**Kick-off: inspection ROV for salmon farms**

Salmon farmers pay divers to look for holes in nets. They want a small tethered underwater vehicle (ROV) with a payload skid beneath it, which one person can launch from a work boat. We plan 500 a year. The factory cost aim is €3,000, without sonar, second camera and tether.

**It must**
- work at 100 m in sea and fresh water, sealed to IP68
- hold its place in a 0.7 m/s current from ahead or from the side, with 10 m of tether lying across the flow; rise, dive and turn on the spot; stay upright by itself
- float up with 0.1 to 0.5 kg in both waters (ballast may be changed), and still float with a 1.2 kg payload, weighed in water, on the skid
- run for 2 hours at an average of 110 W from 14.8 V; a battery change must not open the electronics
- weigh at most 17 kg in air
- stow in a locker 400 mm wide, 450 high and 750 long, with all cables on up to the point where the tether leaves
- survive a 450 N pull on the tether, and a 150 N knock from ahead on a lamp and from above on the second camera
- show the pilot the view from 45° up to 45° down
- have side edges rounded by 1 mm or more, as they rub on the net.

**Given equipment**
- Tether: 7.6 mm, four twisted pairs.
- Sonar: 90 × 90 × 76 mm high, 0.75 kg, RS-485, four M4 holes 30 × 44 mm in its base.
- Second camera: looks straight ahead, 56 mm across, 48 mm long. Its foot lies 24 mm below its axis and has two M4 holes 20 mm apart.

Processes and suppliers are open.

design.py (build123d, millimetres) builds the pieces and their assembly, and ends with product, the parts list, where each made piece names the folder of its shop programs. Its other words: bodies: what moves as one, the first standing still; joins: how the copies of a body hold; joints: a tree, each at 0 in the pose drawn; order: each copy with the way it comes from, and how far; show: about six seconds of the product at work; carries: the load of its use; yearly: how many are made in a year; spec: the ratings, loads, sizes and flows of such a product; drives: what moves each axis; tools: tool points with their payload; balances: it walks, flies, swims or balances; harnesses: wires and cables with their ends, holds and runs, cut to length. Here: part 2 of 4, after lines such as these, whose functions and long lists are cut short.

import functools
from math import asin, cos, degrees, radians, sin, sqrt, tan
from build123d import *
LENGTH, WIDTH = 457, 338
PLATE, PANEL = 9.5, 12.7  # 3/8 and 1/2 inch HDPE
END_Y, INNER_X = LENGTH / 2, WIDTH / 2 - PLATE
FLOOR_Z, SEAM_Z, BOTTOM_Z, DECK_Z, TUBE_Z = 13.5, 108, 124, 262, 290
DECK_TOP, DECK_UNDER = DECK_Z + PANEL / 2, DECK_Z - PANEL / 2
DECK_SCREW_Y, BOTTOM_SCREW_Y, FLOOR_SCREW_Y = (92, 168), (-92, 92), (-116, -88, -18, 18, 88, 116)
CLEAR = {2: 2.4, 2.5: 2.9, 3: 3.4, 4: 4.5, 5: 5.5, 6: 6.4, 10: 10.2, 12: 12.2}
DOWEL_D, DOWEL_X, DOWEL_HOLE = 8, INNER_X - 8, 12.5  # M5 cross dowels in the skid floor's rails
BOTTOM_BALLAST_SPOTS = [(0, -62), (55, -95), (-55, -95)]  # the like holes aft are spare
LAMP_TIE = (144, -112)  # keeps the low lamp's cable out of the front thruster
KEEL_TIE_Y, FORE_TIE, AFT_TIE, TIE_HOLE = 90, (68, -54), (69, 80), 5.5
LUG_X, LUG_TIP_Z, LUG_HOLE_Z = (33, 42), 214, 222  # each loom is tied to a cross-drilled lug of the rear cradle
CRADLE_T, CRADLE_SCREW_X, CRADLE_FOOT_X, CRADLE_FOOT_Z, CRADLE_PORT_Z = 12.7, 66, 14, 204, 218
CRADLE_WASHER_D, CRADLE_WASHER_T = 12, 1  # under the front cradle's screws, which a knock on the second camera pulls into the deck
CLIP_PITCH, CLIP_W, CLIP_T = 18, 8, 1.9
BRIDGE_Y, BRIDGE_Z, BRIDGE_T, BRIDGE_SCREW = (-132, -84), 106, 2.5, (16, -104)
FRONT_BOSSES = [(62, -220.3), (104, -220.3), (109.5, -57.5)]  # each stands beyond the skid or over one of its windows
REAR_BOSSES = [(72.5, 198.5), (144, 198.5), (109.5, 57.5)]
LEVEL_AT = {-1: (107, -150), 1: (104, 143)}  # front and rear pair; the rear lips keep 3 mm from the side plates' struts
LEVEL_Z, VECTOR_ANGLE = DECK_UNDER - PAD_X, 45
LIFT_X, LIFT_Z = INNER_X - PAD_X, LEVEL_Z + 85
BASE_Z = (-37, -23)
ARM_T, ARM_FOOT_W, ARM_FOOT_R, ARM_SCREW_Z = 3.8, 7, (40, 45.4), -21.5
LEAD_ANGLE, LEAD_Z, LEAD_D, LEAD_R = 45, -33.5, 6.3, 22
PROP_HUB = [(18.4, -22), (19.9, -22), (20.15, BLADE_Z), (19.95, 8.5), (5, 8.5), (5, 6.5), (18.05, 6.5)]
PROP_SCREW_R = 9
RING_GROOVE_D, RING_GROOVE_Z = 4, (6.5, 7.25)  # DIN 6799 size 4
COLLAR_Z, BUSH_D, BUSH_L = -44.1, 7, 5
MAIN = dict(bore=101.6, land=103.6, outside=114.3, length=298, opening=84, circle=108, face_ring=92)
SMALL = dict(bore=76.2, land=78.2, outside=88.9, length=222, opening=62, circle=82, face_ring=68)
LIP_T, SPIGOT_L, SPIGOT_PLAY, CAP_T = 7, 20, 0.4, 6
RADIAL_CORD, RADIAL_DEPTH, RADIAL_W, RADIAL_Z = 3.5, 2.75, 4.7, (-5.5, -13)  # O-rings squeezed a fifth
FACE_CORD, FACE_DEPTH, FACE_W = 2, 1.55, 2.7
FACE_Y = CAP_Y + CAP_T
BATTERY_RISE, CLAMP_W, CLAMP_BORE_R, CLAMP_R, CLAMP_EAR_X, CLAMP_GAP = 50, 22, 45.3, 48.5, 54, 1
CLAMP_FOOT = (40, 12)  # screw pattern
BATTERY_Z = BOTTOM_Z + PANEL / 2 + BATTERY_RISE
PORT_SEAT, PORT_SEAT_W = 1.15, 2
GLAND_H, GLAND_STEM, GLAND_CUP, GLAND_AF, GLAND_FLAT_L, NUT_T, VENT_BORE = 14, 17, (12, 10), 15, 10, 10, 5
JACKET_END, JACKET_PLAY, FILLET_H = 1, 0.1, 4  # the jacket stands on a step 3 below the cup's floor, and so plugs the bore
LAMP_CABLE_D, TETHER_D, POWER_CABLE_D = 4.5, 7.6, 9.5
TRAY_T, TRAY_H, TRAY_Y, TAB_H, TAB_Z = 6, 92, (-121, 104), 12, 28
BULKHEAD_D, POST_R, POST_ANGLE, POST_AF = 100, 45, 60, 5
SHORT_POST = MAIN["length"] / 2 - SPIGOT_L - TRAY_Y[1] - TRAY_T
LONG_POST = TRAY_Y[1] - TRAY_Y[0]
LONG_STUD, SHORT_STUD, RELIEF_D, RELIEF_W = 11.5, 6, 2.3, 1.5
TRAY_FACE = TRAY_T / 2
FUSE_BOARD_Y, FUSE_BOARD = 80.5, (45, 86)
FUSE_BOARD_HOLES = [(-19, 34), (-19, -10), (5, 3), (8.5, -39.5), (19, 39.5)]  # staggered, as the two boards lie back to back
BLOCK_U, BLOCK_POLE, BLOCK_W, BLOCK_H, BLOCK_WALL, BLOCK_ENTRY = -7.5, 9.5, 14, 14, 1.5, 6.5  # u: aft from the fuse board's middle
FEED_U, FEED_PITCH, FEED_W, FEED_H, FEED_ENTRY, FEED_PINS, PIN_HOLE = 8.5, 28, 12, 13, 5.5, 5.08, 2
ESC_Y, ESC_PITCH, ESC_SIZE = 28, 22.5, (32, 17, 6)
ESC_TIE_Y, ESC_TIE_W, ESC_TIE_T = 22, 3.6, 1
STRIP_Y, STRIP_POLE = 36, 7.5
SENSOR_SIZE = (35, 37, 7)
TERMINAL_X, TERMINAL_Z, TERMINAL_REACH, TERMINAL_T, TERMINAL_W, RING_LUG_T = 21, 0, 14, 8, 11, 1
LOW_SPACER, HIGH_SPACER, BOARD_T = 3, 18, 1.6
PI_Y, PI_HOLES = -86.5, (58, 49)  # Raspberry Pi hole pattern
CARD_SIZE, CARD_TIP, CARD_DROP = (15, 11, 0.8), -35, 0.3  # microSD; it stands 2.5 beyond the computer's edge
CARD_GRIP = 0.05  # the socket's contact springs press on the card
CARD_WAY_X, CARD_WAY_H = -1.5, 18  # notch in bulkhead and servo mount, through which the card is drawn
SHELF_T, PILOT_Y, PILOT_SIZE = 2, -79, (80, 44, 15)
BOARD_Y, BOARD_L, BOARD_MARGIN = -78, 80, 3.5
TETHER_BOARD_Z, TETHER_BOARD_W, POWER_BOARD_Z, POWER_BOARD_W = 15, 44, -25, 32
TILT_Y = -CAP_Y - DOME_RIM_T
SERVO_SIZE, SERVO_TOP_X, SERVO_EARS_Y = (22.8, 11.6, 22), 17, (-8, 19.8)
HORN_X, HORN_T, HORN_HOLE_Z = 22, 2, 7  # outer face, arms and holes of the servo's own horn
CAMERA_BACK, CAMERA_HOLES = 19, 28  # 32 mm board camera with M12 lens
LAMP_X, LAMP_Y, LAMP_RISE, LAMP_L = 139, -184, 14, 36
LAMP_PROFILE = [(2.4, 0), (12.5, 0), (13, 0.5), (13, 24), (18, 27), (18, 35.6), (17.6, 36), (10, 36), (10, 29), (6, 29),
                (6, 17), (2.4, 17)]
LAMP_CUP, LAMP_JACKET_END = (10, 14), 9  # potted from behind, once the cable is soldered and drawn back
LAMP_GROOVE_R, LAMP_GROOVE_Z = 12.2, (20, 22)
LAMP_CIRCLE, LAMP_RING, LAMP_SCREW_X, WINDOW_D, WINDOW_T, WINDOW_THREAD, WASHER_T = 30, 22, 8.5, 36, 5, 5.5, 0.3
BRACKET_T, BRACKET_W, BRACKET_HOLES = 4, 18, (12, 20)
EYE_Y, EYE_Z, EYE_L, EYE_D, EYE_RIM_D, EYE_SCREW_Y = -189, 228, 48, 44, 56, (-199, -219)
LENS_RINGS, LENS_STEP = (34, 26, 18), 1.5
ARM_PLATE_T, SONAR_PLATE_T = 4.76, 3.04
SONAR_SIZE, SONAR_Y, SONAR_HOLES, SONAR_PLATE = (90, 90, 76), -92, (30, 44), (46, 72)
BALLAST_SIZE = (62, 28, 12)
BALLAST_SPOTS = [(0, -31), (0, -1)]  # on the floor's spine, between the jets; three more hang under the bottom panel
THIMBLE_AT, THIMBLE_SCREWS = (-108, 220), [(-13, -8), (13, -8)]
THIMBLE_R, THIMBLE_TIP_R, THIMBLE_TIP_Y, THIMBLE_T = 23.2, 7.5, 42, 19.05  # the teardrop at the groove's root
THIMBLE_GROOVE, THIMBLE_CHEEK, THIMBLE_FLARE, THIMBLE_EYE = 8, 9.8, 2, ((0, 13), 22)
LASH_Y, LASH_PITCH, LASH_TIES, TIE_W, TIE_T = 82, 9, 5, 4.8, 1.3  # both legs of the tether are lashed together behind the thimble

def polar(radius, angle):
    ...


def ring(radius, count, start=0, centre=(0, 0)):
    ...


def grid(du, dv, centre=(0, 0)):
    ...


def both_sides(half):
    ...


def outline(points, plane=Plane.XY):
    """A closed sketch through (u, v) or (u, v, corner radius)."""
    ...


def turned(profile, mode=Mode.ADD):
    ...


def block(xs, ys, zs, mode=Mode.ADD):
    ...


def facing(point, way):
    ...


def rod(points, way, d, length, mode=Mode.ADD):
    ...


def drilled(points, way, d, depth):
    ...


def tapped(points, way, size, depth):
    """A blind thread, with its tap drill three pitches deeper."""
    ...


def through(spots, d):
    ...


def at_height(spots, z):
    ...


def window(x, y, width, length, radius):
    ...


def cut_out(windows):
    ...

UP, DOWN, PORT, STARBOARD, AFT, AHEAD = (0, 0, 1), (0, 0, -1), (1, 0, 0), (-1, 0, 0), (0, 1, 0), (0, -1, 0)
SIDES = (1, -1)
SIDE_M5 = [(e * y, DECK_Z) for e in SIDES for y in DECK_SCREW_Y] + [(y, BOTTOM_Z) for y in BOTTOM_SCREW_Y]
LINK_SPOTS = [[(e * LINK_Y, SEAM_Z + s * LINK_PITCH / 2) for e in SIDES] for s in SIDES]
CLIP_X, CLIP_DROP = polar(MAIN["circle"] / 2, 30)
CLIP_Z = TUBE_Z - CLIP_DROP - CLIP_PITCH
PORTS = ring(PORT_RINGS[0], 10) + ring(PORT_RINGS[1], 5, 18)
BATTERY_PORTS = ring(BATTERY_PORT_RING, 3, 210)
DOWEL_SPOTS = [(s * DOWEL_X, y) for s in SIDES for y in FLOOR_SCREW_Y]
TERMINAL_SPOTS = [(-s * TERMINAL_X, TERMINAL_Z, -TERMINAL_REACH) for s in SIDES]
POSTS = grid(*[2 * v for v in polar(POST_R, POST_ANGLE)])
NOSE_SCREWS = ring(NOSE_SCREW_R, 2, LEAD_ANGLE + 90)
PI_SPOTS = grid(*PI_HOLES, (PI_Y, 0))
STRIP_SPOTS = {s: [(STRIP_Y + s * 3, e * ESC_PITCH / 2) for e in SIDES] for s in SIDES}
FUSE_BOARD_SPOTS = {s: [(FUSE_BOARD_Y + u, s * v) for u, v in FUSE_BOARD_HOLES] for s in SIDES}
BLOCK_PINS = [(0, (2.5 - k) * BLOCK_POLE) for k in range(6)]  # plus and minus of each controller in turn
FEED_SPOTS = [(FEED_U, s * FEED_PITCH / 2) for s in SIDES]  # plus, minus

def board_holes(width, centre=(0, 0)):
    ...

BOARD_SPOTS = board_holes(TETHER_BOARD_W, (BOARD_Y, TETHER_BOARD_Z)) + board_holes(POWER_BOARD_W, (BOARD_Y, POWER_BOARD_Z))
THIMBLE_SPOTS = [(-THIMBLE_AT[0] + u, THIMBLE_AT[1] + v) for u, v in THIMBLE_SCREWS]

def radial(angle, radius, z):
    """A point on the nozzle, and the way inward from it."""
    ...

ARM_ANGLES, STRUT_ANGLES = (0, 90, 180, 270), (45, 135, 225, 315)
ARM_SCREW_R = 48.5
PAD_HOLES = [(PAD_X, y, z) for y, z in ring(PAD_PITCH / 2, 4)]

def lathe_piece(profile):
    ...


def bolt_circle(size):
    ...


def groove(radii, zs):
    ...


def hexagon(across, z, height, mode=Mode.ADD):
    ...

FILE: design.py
def make_bulkhead():
    with BuildPart() as disc:
        with BuildSketch() as ways:
            Circle(BULKHEAD_D / 2 - 4)
            Rectangle(11, BULKHEAD_D, mode=Mode.SUBTRACT)
            with Locations(*POSTS):
                Circle(4.5, mode=Mode.SUBTRACT)
            fillet([v for v in ways.vertices() if abs(v.Y) > 1 and Vector(v).length > BULKHEAD_D / 2 - 4.01], 2)
        rod([(0, 0, 0)], UP, BULKHEAD_D, TRAY_T)
        extrude(amount=TRAY_T, mode=Mode.SUBTRACT)
        cut_out([window(0, s * TAB_Z, TRAY_T + 0.2, TAB_H + 2.4, 1.7) for s in SIDES])
        cut_out([window(CARD_WAY_X - 5, 0, 10, CARD_WAY_H, 2)])
        through(POSTS, CLEAR[3])
        through(BULKHEAD_THREADS, 3)  # M3
    return disc.part


def standoff(length, stud):
    """M3, male and female."""
    with BuildPart() as post:
        hexagon(POST_AF, 0, length)
        turned([(0, -stud), (1.2, -stud), (1.5, 0.3 - stud), (1.5, 0), (0, 0)])
        groove((RELIEF_D / 2, 2), (-RELIEF_W, 0))
        tapped([(0, 0, length)], DOWN, 3, 7)
    return post.part


def make_long_standoff():
    return standoff(LONG_POST, LONG_STUD)


def make_short_standoff():
    return standoff(SHORT_POST, SHORT_STUD)


def make_autopilot_shelf():
    dy, dz = PI_HOLES[0] / 2, PI_HOLES[1] / 2
    with BuildPart() as shelf:
        half = [(-dy - 4, dz + 4, 3), (4 - dy, dz + 4, 3), (4 - dy, 19, 2), (dy - 4, 19, 2), (dy - 4, dz + 4, 3), (dy + 4, dz + 4, 3),
                (dy + 4, 19, 2), (dy + 16, 19, 3)]
        extrude(outline(half + [(u, -v, r) for u, v, r in reversed(half)]), SHELF_T)
        through(grid(*PI_HOLES), CLEAR[2.5])
    return shelf.part


def bare_board(width):
    with BuildPart() as board:
        block((-BOARD_L / 2, BOARD_L / 2), (-width / 2, width / 2), (0, BOARD_T))
        through(board_holes(width), 2.7)
    return board.part


def make_tether_board():
    with BuildPart() as board:
        add(bare_board(TETHER_BOARD_W))
        through(ring(5.7, 2, 90, (29.9, 2.75)), 3.25)  # pegs of the RJ45 socket
    return board.part


def make_power_board():
    return bare_board(POWER_BOARD_W)


def make_fuse_board():
    """Heavy copper: plus and minus come in at two feed terminals, and each branch leaves through a blade fuse in its plus."""
    with BuildPart() as board:
        Box(*FUSE_BOARD, BOARD_T, align=(Align.CENTER, Align.CENTER, Align.MIN))
        through(FUSE_BOARD_HOLES, 2.7)
        through([(BLOCK_U + u, v) for u, v in BLOCK_PINS] + [p for spot in FEED_SPOTS for p in grid(FEED_PINS, FEED_PINS, spot)], PIN_HOLE)
    return board.part


def make_boot_card():
    length, width, thick = CARD_SIZE
    with BuildPart() as card:
        extrude(outline(window(CARD_TIP + length / 2, 0, length, width, 0.8), Plane.XY.offset(-CARD_DROP)), -thick)
    return card.part


def make_computer():
    """Raspberry Pi 3 B, about the middle of its four holes."""
    with BuildPart() as pi:
        extrude(outline(window(10, 0, 85, 56, 3)), BOARD_T)
        through(grid(*PI_HOLES), 2.75)
        for xs, ys, height in [((33.5, 54.5), (-25.7, -9.8), 13.5), ((37.5, 54.5), (-5.6, 7.6), 15.5), ((37.5, 54.5), (12.4, 25.6), 15.5),
                               ((-25.4, 25.4), (22, 27), 2.5), ((-8, 7), (-29, -18), 6), ((-26, -18), (-29, -23), 3),
                               ((-12, 2), (-4, 10), 1.5), ((18, 27), (2, 11), 1)]:
            block(xs, ys, (BOARD_T, BOARD_T + height))
        block((-31, -19.5), (-6, 6), (-1.4, 0))  # card socket
        add(make_boot_card(), mode=Mode.SUBTRACT)
        block((-25, -22), (-4.5, 4.5), (-CARD_DROP - CARD_GRIP, 0))  # contact springs
    return pi.part


def rounded_box(size, radius):
    with BuildPart() as box:
        Box(*size, align=(Align.CENTER, Align.CENTER, Align.MIN))
        fillet(box.edges().filter_by(lambda e: e.center().Z > 0.1), radius)
    return box.part


def make_autopilot():
    return rounded_box(PILOT_SIZE, 2.5)


def make_speed_controller():
    return rounded_box(ESC_SIZE, 1)


def make_controller_tie():
    """Drawn tight round two controllers and the tray between them."""
    _, width, thick = ESC_SIZE
    across = TRAY_T + 2 * thick
    with BuildPart() as tie:
        with BuildSketch():
            RectangleRounded(across + 2 * ESC_TIE_T, width + 2 * ESC_TIE_T, 1 + ESC_TIE_T)
            with Locations((across / 2, 0)):
                Rectangle(4, 5, align=(Align.MIN, Align.CENTER))
            RectangleRounded(across, width, 1, mode=Mode.SUBTRACT)
        extrude(amount=ESC_TIE_W / 2, both=True)
    return tie.part


def make_power_sensor():
    """Behind the rear bulkhead, y up from the tube's axis; two posts reach forward through it, and take the battery's ring lugs."""
    (width, _, thick), inner, tip = SENSOR_SIZE, TERMINAL_X - TERMINAL_T, -TERMINAL_REACH - TERMINAL_W / 2
    post = [(inner, tip), (TERMINAL_X, tip), (TERMINAL_X, -2), (width / 2, thick - 2), (inner, thick - 2)]
    with BuildPart() as module:
        extrude(outline(post, Plane.XZ.offset(-TERMINAL_Z)), TERMINAL_W / 2, both=True)
        drilled(TERMINAL_SPOTS[1:], STARBOARD, 5, TERMINAL_T)  # M5
        mirror(about=Plane.YZ)
        add(rounded_box(SENSOR_SIZE, 1))
        through(BULKHEAD_THREADS, CLEAR[3])
    return module.part


def make_barrier_block():
    half, floor = (len(BLOCK_PINS) * BLOCK_POLE + BLOCK_WALL) / 2, BLOCK_ENTRY - 2
    with BuildPart() as body:
        block((-BLOCK_W / 2, BLOCK_W / 2), (-half, half), (0, BLOCK_H))
        with Locations(*[(-BLOCK_WALL, v, floor) for _, v in BLOCK_PINS]):
            Box(BLOCK_W, BLOCK_POLE - BLOCK_WALL, BLOCK_H, align=(Align.CENTER, Align.CENTER, Align.MIN), mode=Mode.SUBTRACT)
        rod(at_height(BLOCK_PINS, floor), UP, 7, 6)  # clamp screws
        with Locations(*at_height(BLOCK_PINS, floor + 6)), PolarLocations(0, 2, 0, 180):
            Box(4.5, 1, 3, mode=Mode.SUBTRACT)
        rod(at_height(BLOCK_PINS, 0), DOWN, PIN_HOLE - 0.2, BOARD_T + 1.5)
    return body.part


def make_feed_terminal():
    """A box lug; the wire comes in along -x."""
    with BuildPart() as lug:
        Box(FEED_W, FEED_W, FEED_H, align=(Align.CENTER, Align.CENTER, Align.MIN))
        drilled([(FEED_W / 2, 0, FEED_ENTRY)], STARBOARD, 7.8, FEED_W - 1)
        rod([(0, 0, FEED_H)], UP, 8, 1)  # clamp screw
        hexagon(4, FEED_H + 1, -3, Mode.SUBTRACT)
        rod(at_height(grid(FEED_PINS, FEED_PINS), 0), DOWN, PIN_HOLE - 0.2, BOARD_T + 1.5)
    return lug.part


def make_terminal_strip():
    with BuildPart() as strip:
        block((-5.5, 5.5), (-33, 33), (0, 6.6))
        with Locations((0, 0, 3.3)), GridLocations(0, STRIP_POLE, 1, 9):
            Box(16, 6, 6.6)
        towers = [(x, (k - 4) * STRIP_POLE, 6.6) for x in (-5.5, 5.5) for k in range(9)]
        rod(towers, UP, 4.2, 4.4)
        drilled(towers, UP, 3, 4.4)
        through(grid(6, ESC_PITCH), CLEAR[2.5])
    return strip.part


# ---- Camera tilt; about the tilt axis, which is x
def make_servo():
    length, width, height = SERVO_SIZE
    with BuildPart() as case:
        block((SERVO_TOP_X - height, SERVO_TOP_X - 3), (-5.5, length - 5.5), (-width / 2, width / 2))
        block((8, 10), (SERVO_EARS_Y[0] - 2.2, SERVO_EARS_Y[1] + 2.2), (-width / 2, width / 2))
        rod([(SERVO_TOP_X - 3, 0, 0)], PORT, 10.6, 3)
        drilled([(8, y, 0) for y in SERVO_EARS_Y], PORT, 2.4, 2)
        drilled([(SERVO_TOP_X, 0, 0)], STARBOARD, 4.86, 5)
    return case.part


def spline(x, length, d, mode=Mode.ADD):
    teeth = [polar(d / 2 - 0.3 * (k % 2), 12 * k) for k in range(30)]  # 15-tooth micro servo spline
    extrude(outline(teeth, Plane.YZ.offset(x)), length, mode=mode)


def make_servo_output():
    with BuildPart() as shaft:
        rod([(SERVO_TOP_X - 5, 0, 0)], PORT, 4.8, 5.5)
        spline(SERVO_TOP_X + 0.5, 3, 4.8)
        drilled([(SERVO_TOP_X + 3.5, 0, 0)], STARBOARD, 2, 6)  # M2
    return shaft.part


def make_servo_horn():
    hub = SERVO_TOP_X + 0.5
    with BuildPart() as horn:
        with BuildSketch(Plane.YZ.offset(HORN_X)):
            SlotCenterToCenter(2 * HORN_HOLE_Z, 5, rotation=90)
        extrude(amount=-HORN_T)
        rod([(hub, 0, 0)], PORT, 7, HORN_X - hub)
        spline(hub, 3, 4.8, Mode.SUBTRACT)
        drilled([(hub, 0, z) for z in (-HORN_HOLE_Z, 0, HORN_HOLE_Z)], PORT, CLEAR[2], HORN_X - hub)
    return horn.part


MOUNT_FOOT_Y = TRAY_Y[0] - TRAY_T - TILT_Y
MOUNT_SCREW_Z, MOUNT_FOOT_T = 14, 4
BULKHEAD_THREADS = [(0, s * MOUNT_SCREW_Z) for s in SIDES]


def make_servo_mount():
    length, width, _ = SERVO_SIZE
    with BuildPart() as mount:
        extrude(outline([(-11.5, -9, 7), (MOUNT_FOOT_Y, -9), (MOUNT_FOOT_Y, 9), (-11.5, 9, 7)], Plane.YZ.offset(2)), 6)
        block((-5, 8), (MOUNT_FOOT_Y - MOUNT_FOOT_T, MOUNT_FOOT_Y), (-MOUNT_SCREW_Z - 4.5, MOUNT_SCREW_Z + 4.5))
        block((-10, CARD_WAY_X), (0, MOUNT_FOOT_Y), (-CARD_WAY_H / 2, CARD_WAY_H / 2), Mode.SUBTRACT)
        block((0, 10), (-5.8, length - 5.2), (-width / 2 - 0.3, width / 2 + 0.3), Mode.SUBTRACT)
        drilled([(8, y, 0) for y in SERVO_EARS_Y], STARBOARD, 1.7, 6)
        drilled([(0, MOUNT_FOOT_Y, s * MOUNT_SCREW_Z) for s in SIDES], AHEAD, CLEAR[3], MOUNT_FOOT_T)
    return mount.part


def make_camera_cradle():
    hub, back = HORN_X, 5 - CAMERA_BACK
    posts = [(x, back, z) for x, z in grid(CAMERA_HOLES, CAMERA_HOLES)]
    with BuildPart() as cradle:
        extrude(outline([(back - 2.5, -12), (5, -10.5, 4.5), (5, 10.5, 4.5), (back - 2.5, 12)], Plane.YZ.offset(hub)), 5)
        extrude(outline([(-17, -17, 3), (hub + 5, -17, 3), (hub + 5, 17, 3), (-17, 17, 3)], Plane.XZ.offset(-back)), 2.5)
        rod(posts, AHEAD, 5, 5)
        drilled(posts, AHEAD, 1.7, 5)
        drilled([(0, back, 0)], AHEAD, 20, 2.5)
        drilled([(hub, 0, s * HORN_HOLE_Z) for s in SIDES], PORT, 1.7, 5)
        drilled([(hub, 0, 0)], PORT, 5, 5)  # clears the spline screw's head
    return cradle.part


def make_camera():
    with BuildPart() as camera:
        extrude(outline(window(0, 0, 32, 32, 2)), BOARD_T)
        through(grid(CAMERA_HOLES, CAMERA_HOLES), CLEAR[2])
        block((-8, 8), (-8, 8), (BOARD_T, 6))
        block((-16, -11), (-4, 4), (BOARD_T, 6))  # socket
        turned([(0, 6), (6, 6), (6, 14), (8, 15), (8, 19), (6, 19), (5.5, 18), (0, 18.8)])
    return camera.part


# ---- Lamps, second camera, payload and tether
def make_lamp_body():
    seat = LAMP_RING / 2 + 0.75
    with BuildPart() as body:
        turned(LAMP_PROFILE)
        drilled([(0, 0, 0)], UP, *LAMP_CUP)
        groove((LAMP_GROOVE_R, WINDOW_D), LAMP_GROOVE_Z)
        groove((seat - 1.05, seat + 1.05), (LAMP_L - PORT_SEAT, LAMP_L))
        tapped(at_height(ring(LAMP_CIRCLE / 2, 6), LAMP_L), DOWN, 2, WINDOW_THREAD)
        tapped(at_height(ring(LAMP_SCREW_X, 2), 0), UP, 3, 6.5)
    return body.part


def make_lamp_window():
    with BuildPart() as pane:
        rod([(0, 0, 0)], UP, WINDOW_D, WINDOW_T)
        through(ring(LAMP_CIRCLE / 2, 6), CLEAR[2])
    return pane.part


def make_lamp_cable_seal():
    with BuildPart() as epoxy:
        rod([(0, 0, 0)], UP, LAMP_CUP[0] - 0.04, LAMP_CUP[1])
        drilled([(0, 0, 0)], UP, LAMP_CABLE_D, LAMP_JACKET_END)
    return epoxy.part


def make_lamp_module():
    with BuildPart() as module:
        turned([(0, 0), (9.6, 0), (9.6, 1.6), (3.5, 1.6), (3.5, 2.4), (3, 2.4), (3, 5.4, 2.9), (0, 5.4)])
    return module.part


def make_lamp_bracket():
    """In the lamp's frame: one leg behind the lamp, the other along it on the side plate."""
    reach, t = INNER_X - LAMP_X, BRACKET_T
    section = [(-13, -t), (reach, -t, 2 * t), (reach, BRACKET_HOLES[1] + 5), (reach - t, BRACKET_HOLES[1] + 5), (reach - t, 0, t), (-13, 0)]
    with BuildPart() as bracket:
        extrude(outline(section, Plane.XZ), BRACKET_W / 2, both=True)
        through(ring(LAMP_SCREW_X, 2), CLEAR[3])
        through([(0, 0)], 7)
        drilled([(reach, 0, z) for z in BRACKET_HOLES], STARBOARD, 3, t)  # M3
    return bracket.part


def make_second_camera():
    """Axis z from its back face; the foot and the cable gland lie toward -y."""
    drop = EYE_Z - CRADLE_FOOT_Z
    with BuildPart() as body:
        turned([(0, 0), (EYE_D / 2, 0, 3), (EYE_D / 2, EYE_L - 6), (0, EYE_L - 6)])
        for k, d in enumerate(LENS_RINGS, 1):
            drilled([(0, 0, EYE_L - 6)], DOWN, d, k * LENS_STEP)
        turned([(0, EYE_L - 12), (6, EYE_L - 12), (6, EYE_L - 7, 4), (0, EYE_L - 7)])  # lens
        block((-8, 8), (-drop, -15), (4, 36))
        drilled([(0, -drop, EYE_Y - y) for y in EYE_SCREW_Y], (0, 1, 0), 4, 9)  # M4
        rod([(0, CRADLE_PORT_Z - EYE_Z, 0)], DOWN, 10, 8)
    return body.part


def make_camera_rim():
    inner, outer = EYE_D / 2, EYE_RIM_D / 2
    return lathe_piece([(inner, EYE_L - 11), (outer, EYE_L - 11, 1), (outer, EYE_L, 2), (inner - 1, EYE_L), (inner - 2, EYE_L - 2), (inner, EYE_L - 2)])


def make_camera_port():
    return lathe_piece([(0, EYE_L - 6), (EYE_D / 2, EYE_L - 6), (EYE_D / 2, EYE_L - 2), (0, EYE_L - 2)])


ARM_PLATE_HOLES = [(s * CRADLE_FOOT_X, CRADLE_T / 2 - FACE_Y) for s in SIDES] + [(0, y) for y in EYE_SCREW_Y]


def make_camera_arm():
    with BuildPart() as arm:
        extrude(outline(both_sides([(10, EYE_SCREW_Y[1] - 6.5, 4), (22, -FACE_Y - 6, 10), (22, CRADLE_T + 1 - FACE_Y, 4)])), ARM_PLATE_T)
        through(ARM_PLATE_HOLES, CLEAR[4])
    return arm.part


def make_sonar():
    width, length, height = SONAR_SIZE
    with BuildPart() as sonar:
        extrude(outline(window(0, height / 2, width, height, 8), Plane.XZ), length / 2, both=True)
        fillet(sonar.faces().sort_by(Axis.Y)[0].edges(), 4)
        for z in (22, 52):  # transducer faces
            extrude(outline(window(0, z, width - 22, 18, 4), Plane.XZ.offset(length / 2)), -1, mode=Mode.SUBTRACT)
        rod([(0, length / 2, height - 16)], AFT, 14, 16)
        drilled(at_height(grid(*SONAR_HOLES), 0), UP, 4, 12)  # M4
    return sonar.part


def make_sonar_plate():
    with BuildPart() as plate:
        extrude(outline(window(0, 0, *SONAR_PLATE, 4)), SONAR_PLATE_T)
        through(grid(*SONAR_HOLES), CLEAR[4])
    return plate.part


def make_ballast():
    length, width, height = BALLAST_SIZE
    with BuildPart() as lead:
        extrude(outline(window(0, 0, length, width, 5)), height, taper=4)
        through([(0, 0)], CLEAR[5])
        drilled([(0, 0, height)], DOWN, 11, 7)
    return lead.part


def teardrop(grow=0):
    """The thimble's outline, so far outside its groove's root."""
    head, tip = THIMBLE_R + grow, THIMBLE_TIP_R + grow
    slant = degrees(asin((THIMBLE_R - THIMBLE_TIP_R) / THIMBLE_TIP_Y))
    (x0, y0), (x1, y1) = polar(head, slant), ring(tip, 1, slant, (0, THIMBLE_TIP_Y))[0]
    with BuildSketch() as drop:
        with BuildLine():
            ThreePointArc((-x0, y0), (0, -head), (x0, y0))
            Line((x0, y0), (x1, y1))
            ThreePointArc((x1, y1), (0, THIMBLE_TIP_Y + tip), (-x1, y1))
            Line((-x1, y1), (-x0, y0))
        make_face()
    return drop.sketch


def make_thimble():
    """About its middle plane; the cheeks are flared all round."""
    with BuildPart() as thimble:
        extrude(Plane.XY.offset(THIMBLE_GROOVE / 2) * teardrop(THIMBLE_CHEEK), (THIMBLE_T - THIMBLE_GROOVE) / 2)
        chamfer(thimble.faces().sort_by(Axis.Z)[0].edges(), THIMBLE_FLARE)
        mirror(about=Plane.XY)
        extrude(teardrop(), THIMBLE_GROOVE / 2, both=True)
        through(THIMBLE_SCREWS, 6)  # M6
        through([THIMBLE_EYE[0]], THIMBLE_EYE[1])
    return thimble.part


def make_tether_tie():
    """Drawn tight round both legs of the tether, which run along z."""
    with BuildPart() as tie:
        with BuildSketch():
            SlotCenterToCenter(TETHER_D, TETHER_D + 2 * TIE_T)
            with Locations((0, TETHER_D / 2)):
                Rectangle(7, 5.5, align=(Align.CENTER, Align.MIN))
            SlotCenterToCenter(TETHER_D, TETHER_D, mode=Mode.SUBTRACT)
        extrude(amount=TIE_W / 2, both=True)
    return tie.part


# ---- Standard parts
SCREW_HEADS = {"ISO4762": {2: (3.8, 2, 1.5), 2.5: (4.5, 2.5, 2), 3: (5.5, 3, 2.5)},
               "ISO7380": {3: (5.7, 1.65, 2), 4: (7.6, 2.2, 2.5), 5: (9.5, 2.75, 3), 6: (10.5, 3.3, 4)},
               "TAPPING": {2.2: (4.2, 1.8, 0), 2.9: (5.5, 2.4, 0)}, "WOOD": {2.5: (5, 0, 0)}, "ISO4026": {3: (3, 0, 1.5)}}


@functools.cache
def make_screw(standard, d, length):
    across, height, key = SCREW_HEADS[standard][d]
    r, head = d / 2, across / 2
    tip = [(0, -length), (0.76 * r, -length), (r, 0.12 * d - length)] if key else [(0, -length), (0.2 * r, -length), (r, 0.8 * d - length)]
    top = {"ISO4762": [(r, 0), (head, 0), (head, height, 0.1 * d)],
           "ISO7380": [(r, 0), (head, 0), (head, 0.15 * height), (0.8 * head, 0.7 * height, 0.5 * d), (0.42 * head, height)],
           "TAPPING": [(r, 0), (head, 0), (head, height, 0.4 * height)], "WOOD": [(r, r - head), (head, 0)], "ISO4026": [(r, 0)]}[standard]
    with BuildPart() as screw:
        turned(tip + top + [(0, height)])
        if key:
            hexagon(key, height, -0.6 * key, Mode.SUBTRACT)
        else:
            with Locations((0, 0, height)), PolarLocations(0, 2, 0, 180):
                Box(d, 0.2 * d, 0.7 * d, mode=Mode.SUBTRACT)
    return screw.part


def make_insert(d, length):
    return lathe_piece([(d / 2, -length), (d / 2 + 0.5, -length), (d / 2 + 0.5, 0), (d / 2, 0)])


def make_cross_dowel():
    """From its slotted end down; its M5 thread runs along x."""
    with BuildPart() as dowel:
        rod([(0, 0, 0)], DOWN, DOWEL_D - 0.1, PANEL)
        chamfer(dowel.edges().filter_by(GeomType.CIRCLE), 0.4)
        drilled([(-DOWEL_D / 2, 0, -PANEL / 2)], PORT, 5, DOWEL_D)
        Box(DOWEL_D, 1.2, 3, mode=Mode.SUBTRACT)
    return dowel.part


def make_o_ring(bore, cord):
    with BuildPart() as seal:
        Torus((bore + cord) / 2, cord / 2)
    return seal.part


# ---- Where the copies stand
def frame(origin, x_way, z_way):
    return Plane(origin=origin, x_dir=x_way, z_dir=z_way).location


def on_each(places, *offsets):
    return [place * offset_ for place in places for offset_ in offsets]


def heads(spots, z, way=UP):
    return [facing((u, v, z), way) for u, v in spots]


def from_side(x, spots, sides=SIDES):
    return [facing((s * x, y, z), (s, 0, 0)) for s in sides for y, z in spots]


def on_tray(side, lift, y, height):
    return frame((side * (TRAY_FACE + lift), y, TUBE_Z + height), AFT, (side, 0, 0))


def in_port(x, y, z, axis_z):
    """A bulkhead bolt, with its flats toward its neighbours, so that a spanner comes in from the rim."""
    return frame((x, y, axis_z + z), (z, 0, -x), AFT)


def mirrored(spots):
    return [(s * x, y) for s in SIDES for x, y in spots]


def in_covers(x, thickness):
    return [frame((u, 0, DECK_TOP), AFT, PORT) for u in (x, -x - thickness)]


FLIP = Rot(180, 0, 0)
SIDE_PLATES = [frame((x, 0, 0), AFT, PORT) for x in (INNER_X, -WIDTH / 2)]
DECKS = [Pos(0, 0, DECK_Z), Pos(0, 0, DECK_Z) * Rot(0, 180, 0)]
ON_DECK = Pos(0, 0, DECK_TOP)
CRADLES = [frame((0, e * (FACE_Y - CRADLE_T), 0), (-e, 0, 0), (0, e, 0)) for e in SIDES]
FLOOR_TOP = FLOOR_Z + PANEL / 2
BALLASTS = [Pos(x, y, FLOOR_TOP) for x, y in BALLAST_SPOTS] + [Pos(x, y, BOTTOM_Z - PANEL / 2) * FLIP for x, y in BOTTOM_BALLAST_SPOTS]
SONAR_PLATE_Z = FLOOR_TOP - PANEL - SONAR_PLATE_T

AXES = ["port front", "starboard front", "port rear", "starboard rear", "starboard vertical", "port vertical"]
CORNERS = [(1, -1), (-1, -1), (1, 1), (-1, 1)]
THRUSTERS = ([frame((s * LEVEL_AT[e][0], LEVEL_AT[e][1], LEVEL_Z), UP, (-s * sin(radians(VECTOR_ANGLE)), e * cos(radians(VECTOR_ANGLE)), 0))
              for s, e in CORNERS]
             + [frame((s * LIFT_X, 0, LIFT_Z), (s, 0, 0), UP) for s in (-1, 1)])
MOTORS = [at * Rot(0, 0, turn) for at, turn in zip(THRUSTERS, (0, -90, -90, 0, 180, 90))]  # each lead leaves inboard
LEFT_HANDED, RIGHT_HANDED = (0, 1, 4), (2, 3, 5)

REAR_END, FRONT_END = [frame((0, e * MAIN["length"] / 2, TUBE_Z), (-e, 0, 0), (0, e, 0)) for e in SIDES]
BATTERY_ENDS = [frame((0, e * SMALL["length"] / 2, BATTERY_Z), (-e, 0, 0), (0, e, 0)) for e in SIDES]
ON_LIP = Pos(0, 0, LIP_T)
CLAMPS = [frame((0, 0, BATTERY_Z), (s, 0, 0), AHEAD) for s in SIDES]
BATTERY_FRONT_Y = SPIGOT_L - SMALL["length"] / 2
PORT_OF = dict(zip(["port front", "port vertical", "tether", "depth", "starboard vertical", "starboard front", "starboard rear",
                    "starboard lamp", "port lamp", "port rear", "second camera", "vent", "sonar", "minus", "plus"], PORTS))
CABLED = AXES + ["sonar", "port lamp", "starboard lamp", "second camera", "tether", "plus", "minus"]
ON_CAP = {name: in_port(x, FACE_Y, z, TUBE_Z) for name, (x, z) in PORT_OF.items()}
*BATTERY_GLANDS, BATTERY_VENT = [in_port(-x, SMALL["length"] / 2 + LIP_T + CAP_T, z, BATTERY_Z) for x, z in BATTERY_PORTS]
PENETRATORS = [ON_CAP[name] for name in CABLED] + BATTERY_GLANDS
VENTS = [BATTERY_VENT, ON_CAP["vent"]]
BULKHEAD_BOLTS, POWER_BOLTS = PENETRATORS[:11] + VENTS + [ON_CAP["depth"]], PENETRATORS[11:]
CAP_SPOTS = [(x, z) for x, z in bolt_circle(MAIN) if abs(z + CLIP_DROP) > 1]

ESC_HEIGHT = {"front": 0, "vertical": ESC_PITCH, "rear": -ESC_PITCH}
ESC_OF = [(1 if axis.startswith("port") else -1, ESC_HEIGHT[axis.split()[1]]) for axis in AXES]
SHELF_LIFT = LOW_SPACER + BOARD_T + HIGH_SPACER
FUSE_BOARDS = [on_tray(s, LOW_SPACER, FUSE_BOARD_Y, 0) for s in SIDES]
COMPUTER = on_tray(-1, LOW_SPACER, PI_Y, 0)
SENSOR_Y = TRAY_Y[1] + TRAY_T
SENSOR = frame((0, SENSOR_Y, TUBE_Z), STARBOARD, AFT)
TERMINALS = [SENSOR * facing(spot, (spot[0], 0, 0)) for spot in TERMINAL_SPOTS]
TILT = Pos(0, TILT_Y, TUBE_Z)
CAMERA = frame((0, TILT_Y - CAMERA_BACK, TUBE_Z), PORT, AHEAD)
LAMPS = [frame((s * LAMP_X, LAMP_Y, DECK_Z + s * LAMP_RISE), (s, 0, 0), AHEAD) for s in SIDES]
SECOND_CAMERA = frame((0, EYE_Y, EYE_Z), PORT, AHEAD)
THIMBLE = Pos(*THIMBLE_AT, DECK_UNDER - THIMBLE_T / 2)
LASHING = [THIMBLE * frame((0, LASH_Y + k * LASH_PITCH, 0), STARBOARD, AFT) for k in range(LASH_TIES)]

# Fasteners and other small parts: each goes in against its own z axis.
SMALL_PARTS = {
    "Frame insert": from_side(INNER_X, SIDE_M5),
    "Frame screw": from_side(WIDTH / 2, SIDE_M5),
    "Cross dowel": [Pos(x, y, FLOOR_TOP) for x, y in DOWEL_SPOTS],
    "Floor screw": from_side(WIDTH / 2, [(y, FLOOR_Z) for y in FLOOR_SCREW_Y]),
    "Link screw": from_side(WIDTH / 2, LINK_SPOTS[1]) + from_side(WIDTH / 2, LINK_SPOTS[0]),
    "Cradle washer": heads([(s * CRADLE_SCREW_X, CRADLE_T / 2 - FACE_Y) for s in SIDES], DECK_TOP),
    "Cradle screw": [facing((x, y, DECK_TOP + CRADLE_WASHER_T * (y < 0)), UP) for x, y in grid(2 * CRADLE_SCREW_X, 2 * FACE_Y - CRADLE_T)],
    "Clamp foot screw": heads(grid(*CLAMP_FOOT), BOTTOM_Z - PANEL / 2, DOWN),
    "Clamp screw": on_each(CLAMPS, *[facing((CLAMP_EAR_X, -6.5, e * CLAMP_FOOT[1] / 2), (0, -1, 0)) for e in SIDES]),
    "Ballast screw": on_each(BALLASTS, Pos(0, 0, 5)),
    "Sonar screw": heads(grid(*SONAR_HOLES, (0, SONAR_Y)), SONAR_PLATE_Z, DOWN),
    "Cover screw": heads(mirrored(FRONT_BOSSES) + mirrored(REAR_BOSSES), DECK_UNDER, DOWN),
    "Visor screw": heads(mirrored([BRIDGE_SCREW]), DECK_TOP + BRIDGE_Z + BRIDGE_T),

    "Thimble screw": heads([(-x, y) for x, y in THIMBLE_SPOTS], DECK_TOP),
    "Bush": on_each(MOTORS, Pos(0, 0, 0), Pos(0, 0, BASE_Z[0]) * FLIP),
    "Shaft ring": on_each(THRUSTERS, Pos(0, 0, RING_GROOVE_Z[0])),
    "Set screw": on_each(THRUSTERS, facing((5.475, 0, COLLAR_Z + 3), PORT)),
    "Propeller screw": on_each(THRUSTERS, *heads(ring(PROP_SCREW_R, 2), PROP_HUB[3][1])),
    "Nose screw": on_each(MOTORS, *heads(NOSE_SCREWS, BASE_Z[0] - 3, DOWN)),
    "Arm screw": on_each(THRUSTERS, *[facing(*radial(angle, ARM_SCREW_R, ARM_SCREW_Z)) * FLIP for angle in ARM_ANGLES]),
    "Nozzle insert": on_each(THRUSTERS, *[facing(p, PORT) for p in PAD_HOLES]),
    "Level thruster screw": on_each(THRUSTERS[:4], *[Pos(PANEL, 0, 0) * facing(p, PORT) for p in PAD_HOLES]),
    "Vertical thruster screw": on_each(THRUSTERS[4:], *[Pos(PLATE, 0, 0) * facing(p, PORT) for p in PAD_HOLES]),
    "Main radial seal": on_each([REAR_END, FRONT_END], *[Pos(0, 0, z) * FLIP for z in RADIAL_Z]),
    "Main face seal": on_each([REAR_END, FRONT_END], Pos(0, 0, LIP_T - FACE_DEPTH / 2)),
    "Battery radial seal": on_each(BATTERY_ENDS, *[Pos(0, 0, z) * FLIP for z in RADIAL_Z]),
    "Battery face seal": on_each(BATTERY_ENDS, Pos(0, 0, LIP_T - FACE_DEPTH / 2)),
    "Cap screw": [facing((x, e * FACE_Y, TUBE_Z + z), (0, e, 0)) for e in SIDES for x, z in CAP_SPOTS]
    + on_each(BATTERY_ENDS, *heads(bolt_circle(SMALL), LIP_T + CAP_T)),
    "Housing clip": [frame((s * CLIP_X, e * FACE_Y, CLIP_Z + CLIP_PITCH / 2), PORT, (0, e, 0)) for e in SIDES for s in SIDES],
    "Clip screw": [facing((s * CLIP_X, e * (FACE_Y + CLIP_T), CLIP_Z + dz), (0, e, 0)) for e in SIDES for s in SIDES for dz in (0, CLIP_PITCH)],
    "Penetrator seal": on_each(BULKHEAD_BOLTS, Pos(0, 0, -PORT_SEAT / 2)),
    "Penetrator nut": on_each(BULKHEAD_BOLTS, Pos(0, 0, -CAP_T) * FLIP),
    "Power penetrator seal": on_each(POWER_BOLTS, Pos(0, 0, -PORT_SEAT / 2)),
    "Power penetrator nut": on_each(POWER_BOLTS, Pos(0, 0, -CAP_T) * FLIP),
    "Vent bolt": VENTS,
    "Vent seal": on_each(VENTS, Pos(0, 0, GLAND_H - PORT_SEAT / 2)),
    "Vent plug": on_each(VENTS, Pos(0, 0, GLAND_H)),
    "Short standoff": [facing((x, TRAY_Y[1] + TRAY_T + SHORT_POST, TUBE_Z + z), AHEAD) for x, z in POSTS],
    "Long standoff": [facing((x, TRAY_Y[1], TUBE_Z + z), AHEAD) for x, z in POSTS],
    "Bulkhead screw": [facing((x, TRAY_Y[0] - TRAY_T, TUBE_Z + z), AHEAD) for x, z in POSTS],
    "Low spacer": [on_tray(s, 0, *p) for s, spots in ((1, BOARD_SPOTS), (-1, PI_SPOTS), *FUSE_BOARD_SPOTS.items()) for p in spots],
    "High spacer": [on_tray(s, 0, *p) for s in SIDES for p in STRIP_SPOTS[s]] + [on_tray(-1, LOW_SPACER + BOARD_T, *p) for p in PI_SPOTS],
    "Board screw": [on_tray(s, LOW_SPACER + BOARD_T, *p) for s, spots in ((1, BOARD_SPOTS), *FUSE_BOARD_SPOTS.items()) for p in spots],
    "Stack screw": [on_tray(s, SHELF_LIFT + SHELF_T, *p) for s, spots in (*STRIP_SPOTS.items(), (-1, PI_SPOTS)) for p in spots],
    "Speed controller": [on_tray(s, 0, ESC_Y, z) for s, z in ESC_OF],
    "Barrier block": on_each(FUSE_BOARDS, Pos(BLOCK_U, 0, BOARD_T)),
    "Feed terminal": on_each(FUSE_BOARDS, *[Pos(u, v, BOARD_T) for u, v in FEED_SPOTS]),
    "Terminal strip": [on_tray(s, HIGH_SPACER, STRIP_Y, 0) for s in SIDES],
    "Mount screw": [TILT * facing((0, MOUNT_FOOT_Y - MOUNT_FOOT_T, s * MOUNT_SCREW_Z), AHEAD) for s in SIDES],
    "Servo screw": [TILT * facing((10, y, 0), PORT) for y in SERVO_EARS_Y],
    "Sensor screw": on_each([SENSOR], *heads(BULKHEAD_THREADS, SENSOR_SIZE[2])),
    "Terminal screw": on_each(TERMINALS, Pos(0, 0, RING_LUG_T)),
    "Spline screw": [TILT * facing((HORN_X, 0, 0), PORT)],
    "Horn screw": [TILT * facing((HORN_X - HORN_T, 0, s * HORN_HOLE_Z), STARBOARD) for s in SIDES],
    "Camera screw": on_each([CAMERA], *heads(grid(CAMERA_HOLES, CAMERA_HOLES), BOARD_T)),
    "Lamp module": on_each(LAMPS, Pos(0, 0, LAMP_L - 7)),
    "Lamp seal": on_each(LAMPS, Pos(0, 0, LAMP_L - PORT_SEAT / 2)),
    "Lamp window": on_each(LAMPS, Pos(0, 0, LAMP_L)),
    "Window washer": on_each(LAMPS, *heads(ring(LAMP_CIRCLE / 2, 6), LAMP_L + WINDOW_T)),
    "Window screw": on_each(LAMPS, *heads(ring(LAMP_CIRCLE / 2, 6), LAMP_L + WINDOW_T + WASHER_T)),
    "Lamp screw": on_each(LAMPS, *heads(ring(LAMP_SCREW_X, 2), -BRACKET_T, DOWN)),
    "Bracket screw": on_each(LAMPS, *[facing((WIDTH / 2 - LAMP_X, 0, z), PORT) for z in BRACKET_HOLES]),
    "Camera arm screw": heads(ARM_PLATE_HOLES, CRADLE_FOOT_Z - ARM_PLATE_T, DOWN),
}


# ---- Wiring
# Rails: the 14.8 V pack (100 A slow fuse) feeds the 200 A sense module through two 8 mm bullet contacts (150 A) and 16 mm2 cables (100 A).
#   They carry 76 A without end: six thrusters at their rated 12 A, and 4 A for the boards. That is also the autopilot's current limit:
#   it reads the sense module, and within a second scales all six commands down to it. The pack's fuse bears the 154 A of that second for a minute.
#   14.8 V, 40 and 36 A (79 and 75 A at most): sense module > its own 16 mm2 leads > 100 A feed terminals of the two fuse boards.
#   14.8 V, a 25 A fuse in each plus: fuse boards > 30 A barrier blocks > AWG14 > six 30 A controllers > terminal strips > AWG16 cables > thrusters.
#   14.8 V, 7.5 A fuse: port fuse board > AWG18 > power board, which fuses its regulator (2 A) and the tether board (3 A) apart.
#   Each wet load has a resettable fuse of its own, so that its fault leaves computer and link alive: lamps 2 A, sonar 1.5 A, second camera 0.3 A.
#   5 V, 3 A from the power board: computer with its USB camera, and the servo rail. 5 V from the sense module: autopilot, depth sensor.
#   3.3 V: power-line module, from the tether board's regulator.
# The autopilot's rail pulses the six controllers, the lamps and the tilt servo, and disarms when the pilot's signal is lost.
# There is no stop button: the battery's plugs are the hard isolation.
# Ethernet, video and RS-485 each have a twisted pair of their own from end to end. The screens of the camera's and the sonar's cable are
# grounded by their drain wires at the tether board only, and the tether's fourth pair is the signals' common.
PHASES = {"U": "blue", "V": "green", "W": "white"}
BATTERY_POLES = [("plus", "BAT", "red", 1), ("minus", "GND", "black", -1)]
STRIP_X, ESC_X = TRAY_FACE + HIGH_SPACER + 3.3, TRAY_FACE + 3
POLE_X, FEED_X = [TRAY_FACE + LOW_SPACER + BOARD_T + entry for entry in (BLOCK_ENTRY, FEED_ENTRY)]
PILOT_X = -(TRAY_FACE + SHELF_LIFT + SHELF_T + 6)
PI_PORT_Y, RAIL_PITCH = PI_Y + 54.5, 2.54
THRUSTER_AMPS, BOARD_AMPS = 12, 4
PENETRATOR_NAMES = [f"{piece}-{n + 1}" for piece, count in (("Penetrator", 7), ("Lamp penetrator", 3), ("Tether penetrator", 1), ("Power penetrator", 4))
                    for n in range(count)]
DECK_OPEN, TRAY_OUT = "Clip screw-5", "Cap screw-1"  # steps: before the covers go on, and before the tray goes into its tube


def dry(x, y, height):
    """A point in the main tube."""
    return [x, y, TUBE_Z + height]


def end(copy, by, at, out, **more):
    return {"on": copy, "by": by, "at": at, "out": out, **more}


def potted(number, along, **more):
    """The jacket ends on the penetrator's step, and the cores go on through its stem."""
    return {"on": PENETRATOR_NAMES[number - 1], "by": "strip", "at": (PENETRATORS[number - 1] * Pos(0, 0, JACKET_END)).position, "along": along, **more}


def gland(name):
    return potted(CABLED.index(name) + 1, AHEAD, after=TRAY_OUT)


def behind(name, y):
    return dry(PORT_OF[name][0], y, PORT_OF[name][1])


def poles(side, level):
    at = dry(side * POLE_X, FUSE_BOARD_Y + BLOCK_U - BLOCK_W / 2, 2 * level * BLOCK_POLE)
    return end(f"Barrier block-{SIDES.index(side) + 1}", "screw", at, AHEAD, row=(0, 0, -side), pitch=BLOCK_POLE)


def strip_poles(side, height, way):
    return end(f"Terminal strip-{SIDES.index(side) + 1}", "screw", dry(side * STRIP_X, STRIP_Y + 8 * way, height), (0, way, 0), row=UP, pitch=STRIP_POLE)


def rail(height):
    """Servo header: signal, 5 V, ground."""
    return end("Autopilot-1", "Dupont 3", dry(PILOT_X, PILOT_Y + PILOT_SIZE[0] / 2, height), AFT, row=PORT, keyed="numbered sleeve")


def pilot_socket(pins, y, way):
    return end("Autopilot-1", f"JST GH {pins}", dry(PILOT_X + 2, y, way * PILOT_SIZE[1] / 2), (0, 0, way), row=AFT, keyed="label")


def wires(a, b, cores):
    """Cores are (net, size, amps) from pin 1 on; None leaves a pin empty."""
    return [[core[0], f"{a}.{k}", f"{b}.{k}", *core[1:]] for k, core in enumerate(cores, 1) if core]


def cable(kind, d, a, b, cores):
    return {"kind": kind, "d": d, "from": a, "to": b,
            "cores": [[net, str(k), str(k), size.split()[1], amps] for k, (net, size, amps) in enumerate(cores, 1)]}


def run(a, b, *points, **more):
    via = [a, CUT_LENGTHS.get((a, b), 0), *points, b]
    return {"via": via, **more} if more else via


def post_tie(number, y, angle):
    """A tie round one of the tray's long standoffs; the wires lie at the angle from it."""
    x, height = ring(4.7, 1, angle, POSTS[number - 1])[0]
    return {"tie": f"Long standoff-{number}", "at": dry(x, y, height), "along": AFT}


def route(a, b, way, **more):
    """The holds and runs of a way that has holds among its points."""
    holds, runs, start, points = {}, [], a, []
    for item in way:
        if isinstance(item, dict):
            name = f"{a} tie" if "tie" in item else f"{a} grip"
            holds[name] = item
            runs.append(run(start, name, *points, **more))
            start, points = name, []
        else:
            points.append(item)
    return holds, runs + [run(start, b, *points, **more)]


def lead(name, a, b, way, cores, after="Spline screw-1", **more):
    """A harness with two ends."""
    holds, runs = route(name, "far", way, **more)
    return {"name": name, "after": after, "ends": {name: a, "far": b}, "holds": holds, "runs": runs, "wires": wires(name, "far", cores)}


def threaded(board, ref, **more):
    """A plug that is crimped on once its cable has passed the penetrator."""
    return {"board": board, "ref": ref, "fitted_in_place": True, "after": TRAY_OUT, **more}


def supply(size, amps, plus="BAT"):
    gauge, *kind = size.split()
    return [(net, " ".join([gauge, colour, *kind]), amps) for net, colour in ((plus, "red"), ("GND", "black"))]


def phases(k, kind):
    return [(f"M{k + 1}{phase}", f"AWG16 {colour} {kind}", 9) for phase, colour in PHASES.items()]


USB = [("USB5V", "AWG28 red", 0.25), ("DM", "AWG28 white", 0.01), ("DP", "AWG28 green", 0.01), ("GND", "AWG28 black", 0.25)]
VIDEO = [("VIDEO_P", "AWG26 orange", 0.02), ("VIDEO_N", "AWG26 grey", 0.02)]
SERIAL = [("SONAR_A", "AWG26 green", 0.02), ("SONAR_B", "AWG26 brown", 0.02)]
DRAIN = [("GND", "AWG26 clear", 0.01)]
TETHER_CORES = [("LINE_P", "AWG26 blue", 0.02), ("LINE_N", "AWG26 white", 0.02), *VIDEO, *SERIAL, ("COMMON", "AWG26 black", 0.01), ("COMMON", "AWG26 violet", 0.01)]
CUT_LENGTHS = {
    ("phases 1", "far"): 56, ("signal 1", "far"): 75, ("phases 2", "far"): 56, ("signal 2", "far"): 60, ("phases 3", "far"): 56,
    ("signal 3", "far"): 80, ("phases 4", "far"): 56, ("signal 4", "far"): 60, ("phases 5", "far"): 56, ("signal 5", "far"): 60,
    ("phases 6", "far"): 56, ("signal 6", "far"): 75, ("tether board feed", "far"): 50, ("computer feed", "computer feed tie"): 155,
    ("computer feed tie", "far"): 44, ("rail feed", "far"): 140, ("sense lead", "sense lead tie"): 135, ("sense lead tie", "far"): 90,
    ("depth lead", "depth lead tie"): 110, ("depth lead tie", "far"): 110, ("autopilot USB", "far"): 50,
    ("servo lead", "servo lead tie"): 85, ("servo lead tie", "far"): 95, ("camera USB", "camera USB tie"): 135,
    ("camera USB tie", "far"): 104, ("port front", "port fore tie"): 100, ("port fore tie", "port aft tie"): 140,
    ("second camera", "port fore tie"): 190, ("port vertical", "port aft tie"): 76, ("starboard front", "starboard fore tie"): 100,
    ("starboard fore tie", "starboard aft tie"): 145, ("starboard vertical", "starboard aft tie"): 76,
    ("tether plug", "inner tie"): 150, ("sleeve end", "surface"): 120, ("computer", "modem"): 70,
    ("starboard lamp tie", "starboard fore tie"): 115, ("port LED", "port lamp"): 19, ("port aft tie", "port cradle tie"): 90,
    ("starboard LED", "starboard lamp"): 19, ("starboard aft tie", "starboard cradle tie"): 90, ("port lamp", "port fore tie"): 185,
    ("starboard lamp", "starboard lamp tie"): 85, ("lashing in", "eye in"): 36, ("eye in", "eye out"): 260,
    ("eye out", "lashing out"): 36, ("lashing out", "wrap start"): 150, ("wrap start", "sleeve start"): 135,
    ("sleeve start", "sleeve end"): 397, ("supply 1", "far"): 22, ("supply 2", "far"): 22, ("supply 3", "far"): 23,
    ("supply 4", "far"): 23, ("supply 5", "far"): 23, ("supply 6", "far"): 23, ("plus feed", "plus terminal"): 13,
    ("minus feed", "minus terminal"): 13, ("board feed", "far"): 125, ("port cradle tie", "port loop"): 100,
    ("port rear", "port cradle tie"): 155, ("port loop", "port fan"): 290, ("port fan", "port front gland"): 110,
    ("port fan", "port vertical gland"): 110, ("port fan", "port rear gland"): 110, ("port fan", "port lamp gland"): 115,
    ("port fan", "second camera gland"): 110, ("second camera gland", "second camera gland tie"): 180,
    ("second camera gland tie", "second camera plug"): 125, ("port lamp gland", "port lamp gland tie"): 135,
    ("port lamp gland tie", "port lamp plug"): 105, ("port rear gland", "port rear plug"): 125,
    ("port vertical gland", "port vertical plug"): 125, ("port front gland", "port front plug"): 125,
    ("starboard cradle tie", "starboard loop"): 100, ("starboard rear", "starboard cradle tie"): 155,
    ("starboard loop", "starboard fan"): 290, ("sonar tie", "starboard loop"): 235, ("sonar", "sonar tie"): 135,
    ("starboard fan", "starboard front gland"): 110, ("starboard fan", "starboard vertical gland"): 110,
    ("starboard fan", "starboard rear gland"): 110, ("starboard fan", "starboard lamp gland"): 115,
    ("starboard fan", "sonar gland"): 105, ("sonar gland", "sonar gland tie"): 183, ("sonar gland tie", "sonar plug"): 125,
    ("starboard lamp gland", "starboard lamp gland tie"): 170, ("starboard lamp gland tie", "starboard lamp plug"): 80,
    ("starboard rear gland", "starboard rear plug"): 125, ("starboard vertical gland", "starboard vertical plug"): 125,
    ("starboard front gland", "starboard front plug"): 125, ("plus plug", "battery plus gland"): 218,
    ("battery plus gland", "plus gland"): 245, ("plus gland", "plus lug"): 64, ("minus plug", "battery minus gland"): 160,
    ("battery minus gland", "minus gland"): 245, ("minus gland", "minus lug"): 64, ("inner tie", "tether gland"): 115,
    ("tether gland", "lashing in"): 390,
}


def controller_leads(k):
    (s, h), esc, half = ESC_OF[k], f"Speed controller-{k + 1}", ESC_SIZE[0] / 2
    level = round(h / ESC_PITCH)
    exit_z, socket_z = h + (-6.5 if level > 0 else 6.5), (2 * level + s / 2) * RAIL_PITCH
    crossing = [dry(9, -4, socket_z), dry(0, -13, socket_z)] if s > 0 else [dry(-10, -3, socket_z)]
    return [
        lead(f"phases {k + 1}", end(esc, "lead", dry(s * ESC_X, ESC_Y - half, h), AHEAD, row=UP, pitch=3), strip_poles(s, h, -1),
             [dry(s * 7, 3, h), dry(s * 16, -3, h), dry(s * 24, 5, h)], phases(k, "silicone")),
        lead(f"supply {k + 1}", end(esc, "lead", dry(s * ESC_X, ESC_Y + half, h), AFT, row=(0, 0, -s), pitch=7), poles(s, level),
             [], supply("AWG14 silicone", THRUSTER_AMPS, f"VESC{k + 1}")),
        lead(f"signal {k + 1}", end(esc, "lead", dry(s * ESC_X, ESC_Y - half, exit_z), AHEAD, row=PORT, pitch=1), rail(socket_z),
             crossing + [dry(-27, -13 - 3 * s, socket_z)], [(f"PWM{k + 1}", "AWG26 white", 0.01), None, ("GND", "AWG26 black", 0.01)], cover="twisted"),
    ]


def side_feed(s):
    """Two stiff leads of the sense module, which enter their terminals as the tray is pushed home."""
    side, k, ends, runs, cores = "port" if s > 0 else "starboard", SIDES.index(s), {}, [], []
    for n, (pole, net, colour, e) in enumerate(BATTERY_POLES, 2 * k + 1):
        a, b, height = f"{pole} feed", f"{pole} terminal", s * e * FEED_PITCH / 2
        ends |= {a: end("Power sensor-1", "lead", dry(s * FEED_X, SENSOR_Y, height), AHEAD),
                 b: end(f"Feed terminal-{n}", "screw", dry(s * FEED_X, FUSE_BOARD_Y + FEED_U + FEED_W / 2, height), AFT)}
        runs.append(run(a, b))
        cores.append([net, f"{a}.1", f"{b}.1", f"16 mm2 {colour} silicone", 3 * THRUSTER_AMPS + BOARD_AMPS * (s > 0)])
    return {"name": f"{side} feed", "after": "@boards", "ends": ends, "runs": runs, "wires": cores}


def wet_loom(s):
    """Three thrusters and a lamp of one side, tied under the deck, with the second camera to port and the sonar to starboard.
    Behind the frame they run in a tied service loop, which lets the tray be drawn right out of its tube."""
    side, n, hang = "port" if s > 0 else "starboard", SIDES.index(s) + 1, DECK_UNDER - 7.5
    at = lambda x, y, z: [s * x, y, z]
    holds = {f"{side} fore tie": {"tie": f"Front deck-{n}", "at": at(*FORE_TIE, hang + 1), "along": AFT},
             f"{side} aft tie": {"tie": f"Rear deck-{n}", "at": at(*AFT_TIE, hang), "along": AFT},
             f"{side} cradle tie": {"tie": "Rear cradle-1", "at": at(LUG_X[1] + 8, FACE_Y - CRADLE_T / 2, LUG_HOLE_Z - 2), "along": AFT},
             f"{side} loop": {"at": at(50, 252, 210), "along": AFT}, f"{side} fan": {"at": at(30, 266, 292), "along": AHEAD}}
    fore, aft, last, loop, fan = holds
    ends, cables, cores = {}, [], []
    runs = [run(fore, aft, at(63, 10, hang - 5)), run(aft, last, at(58, 112, 233), at(50, 142, 221)), run(last, loop),
            run(loop, fan, at(50, 335, 205), at(44, 380, 250), at(34, 338, 296), cover="ties")]

    def branch(name, unit, tie, way_in, inner, inner_way, kind, d, conductors, **more):
        inner_holds, inner_runs = route(f"{name} gland", f"{name} plug", [behind(name, 140), *inner_way], **more)
        outer_holds, outer_runs = route(name, tie, way_in)
        holds.update({key: hold | {"after": TRAY_OUT} for key, hold in inner_holds.items()} | outer_holds)
        ends.update({name: unit, f"{name} gland": gland(name), f"{name} plug": inner | {"after": TRAY_OUT}})
        runs.extend([*outer_runs, run(fan, f"{name} gland", behind(name, 186)), *inner_runs])
        cables.append(cable(f"{kind} water-blocked black PUR cable", d, name, f"{name} gland", conductors))
        cores.extend(wires(f"{name} gland", f"{name} plug", conductors))

    for place, tie, way_in in (("front", fore, [at(104, -101, 238), at(77, -84, 247)]), ("vertical", aft, [at(81, 30, 252), at(71, 54, 247)]),
                               ("rear", last, [at(100, 90, 238), at(78, 78, 231), at(57, 96, 219), at(50, 130, 219)])):
        k = AXES.index(f"{side} {place}")
        tip, root = [(MOTORS[k] * Pos(*polar(r, LEAD_ANGLE), LEAD_Z)).position for r in (LEAD_R, LEAD_R - 1)]
        branch(AXES[k], end(f"Stator-{k + 1}", "lead", tip, tip - root), tie, way_in, strip_poles(*ESC_OF[k], 1), [dry(s * 32, 92, ESC_HEIGHT[place])],
               "3x1.3", LEAD_D, phases(k, "ETFE"))
    module, jacket_end, outside = [(LAMPS[n - 1] * Pos(0, 0, z)).position for z in (LAMP_L - 7, LAMP_JACKET_END, -10)]
    lamp_cores = supply("AWG22", 1, f"VLAMP{n}") + [("LAMP", "AWG22 yellow", 0.01)]
    ends[f"{side} LED"] = end(f"Lamp module-{n}", "solder", module, AFT, row=PORT, pitch=2, after=f"Lamp module-{n}")
    runs.append(run(f"{side} LED", f"{side} lamp"))
    cores.extend(wires(f"{side} LED", f"{side} lamp", lamp_cores))
    past_thruster = ([at(139, -160, 275), at(138, -135, 274), at(128, -108, 264), at(105, -88, 251)] if s > 0
                     else [at(144, -148, 250), {"tie": f"Front deck-{n}", "at": at(*LAMP_TIE, DECK_UNDER - 2.6), "along": AFT}, at(118, -84, 252)])
    branch(f"{side} lamp", {"on": f"Lamp cable seal-{n}", "by": "strip", "at": jacket_end, "along": AFT}, fore,
           [outside, *past_thruster, at(78, -76, 250)], threaded("Power board-1", f"J{4 + n}", keyed="interchangeable"),
           [dry(11, 118, -36), dry(14, 100, -42), dry(15, 66, -43), post_tie(3, 24 + 12 * s, 180 - 20 * s), dry(24, -8, -31), dry(33, -32, -27 + 3 * s)],
           "3x0.34", LAMP_CABLE_D, lamp_cores)
    if s > 0:
        branch("second camera", end("Second camera-1", "lead", [0, EYE_Y + 8, CRADLE_PORT_Z], AFT), fore,
               [[0, -150, CRADLE_PORT_Z], [22, -133, 210], [52, -118, 204], [62, -90, 224]], threaded("Tether board-1", "J2"),
               [dry(26, 110, 13), dry(38, 60, 18), post_tie(4, 0, -40), dry(38, -45, 20), dry(34, -82, 6)],
               "2x2x0.14 screened twisted-pair", LAMP_CABLE_D, supply("AWG26", 0.1, "VCAMERA") + VIDEO + DRAIN, cover="twisted")
    else:
        keel = {"tie": "Bottom panel-1", "at": [0, KEEL_TIE_Y, BOTTOM_Z - PANEL / 2 - 3.5], "along": AFT}
        branch("sonar", end("Sonar-1", "lead", [0, SONAR_Y + SONAR_SIZE[1] / 2 + 16, FLOOR_TOP + SONAR_SIZE[2] - 16], AFT), loop,
               [keel, at(16, 140, 118), at(48, 175, 145), at(54, 205, 195)], threaded("Tether board-1", "J3"),
               [dry(2, 134, 11), dry(20, 124, 18), dry(27, 100, 28), dry(31, 60, 32), post_tie(4, 14, -70), dry(36, -30, 22), dry(35, -70, 7)],
               "2x2x0.22 screened twisted-pair", LEAD_D, supply("AWG24", 0.7, "VSONAR") + SERIAL + DRAIN, cover="twisted")
    return {"name": f"{side} loom", "after": DECK_OPEN, "ends": ends, "holds": holds, "runs": runs, "cables": cables, "wires": cores}
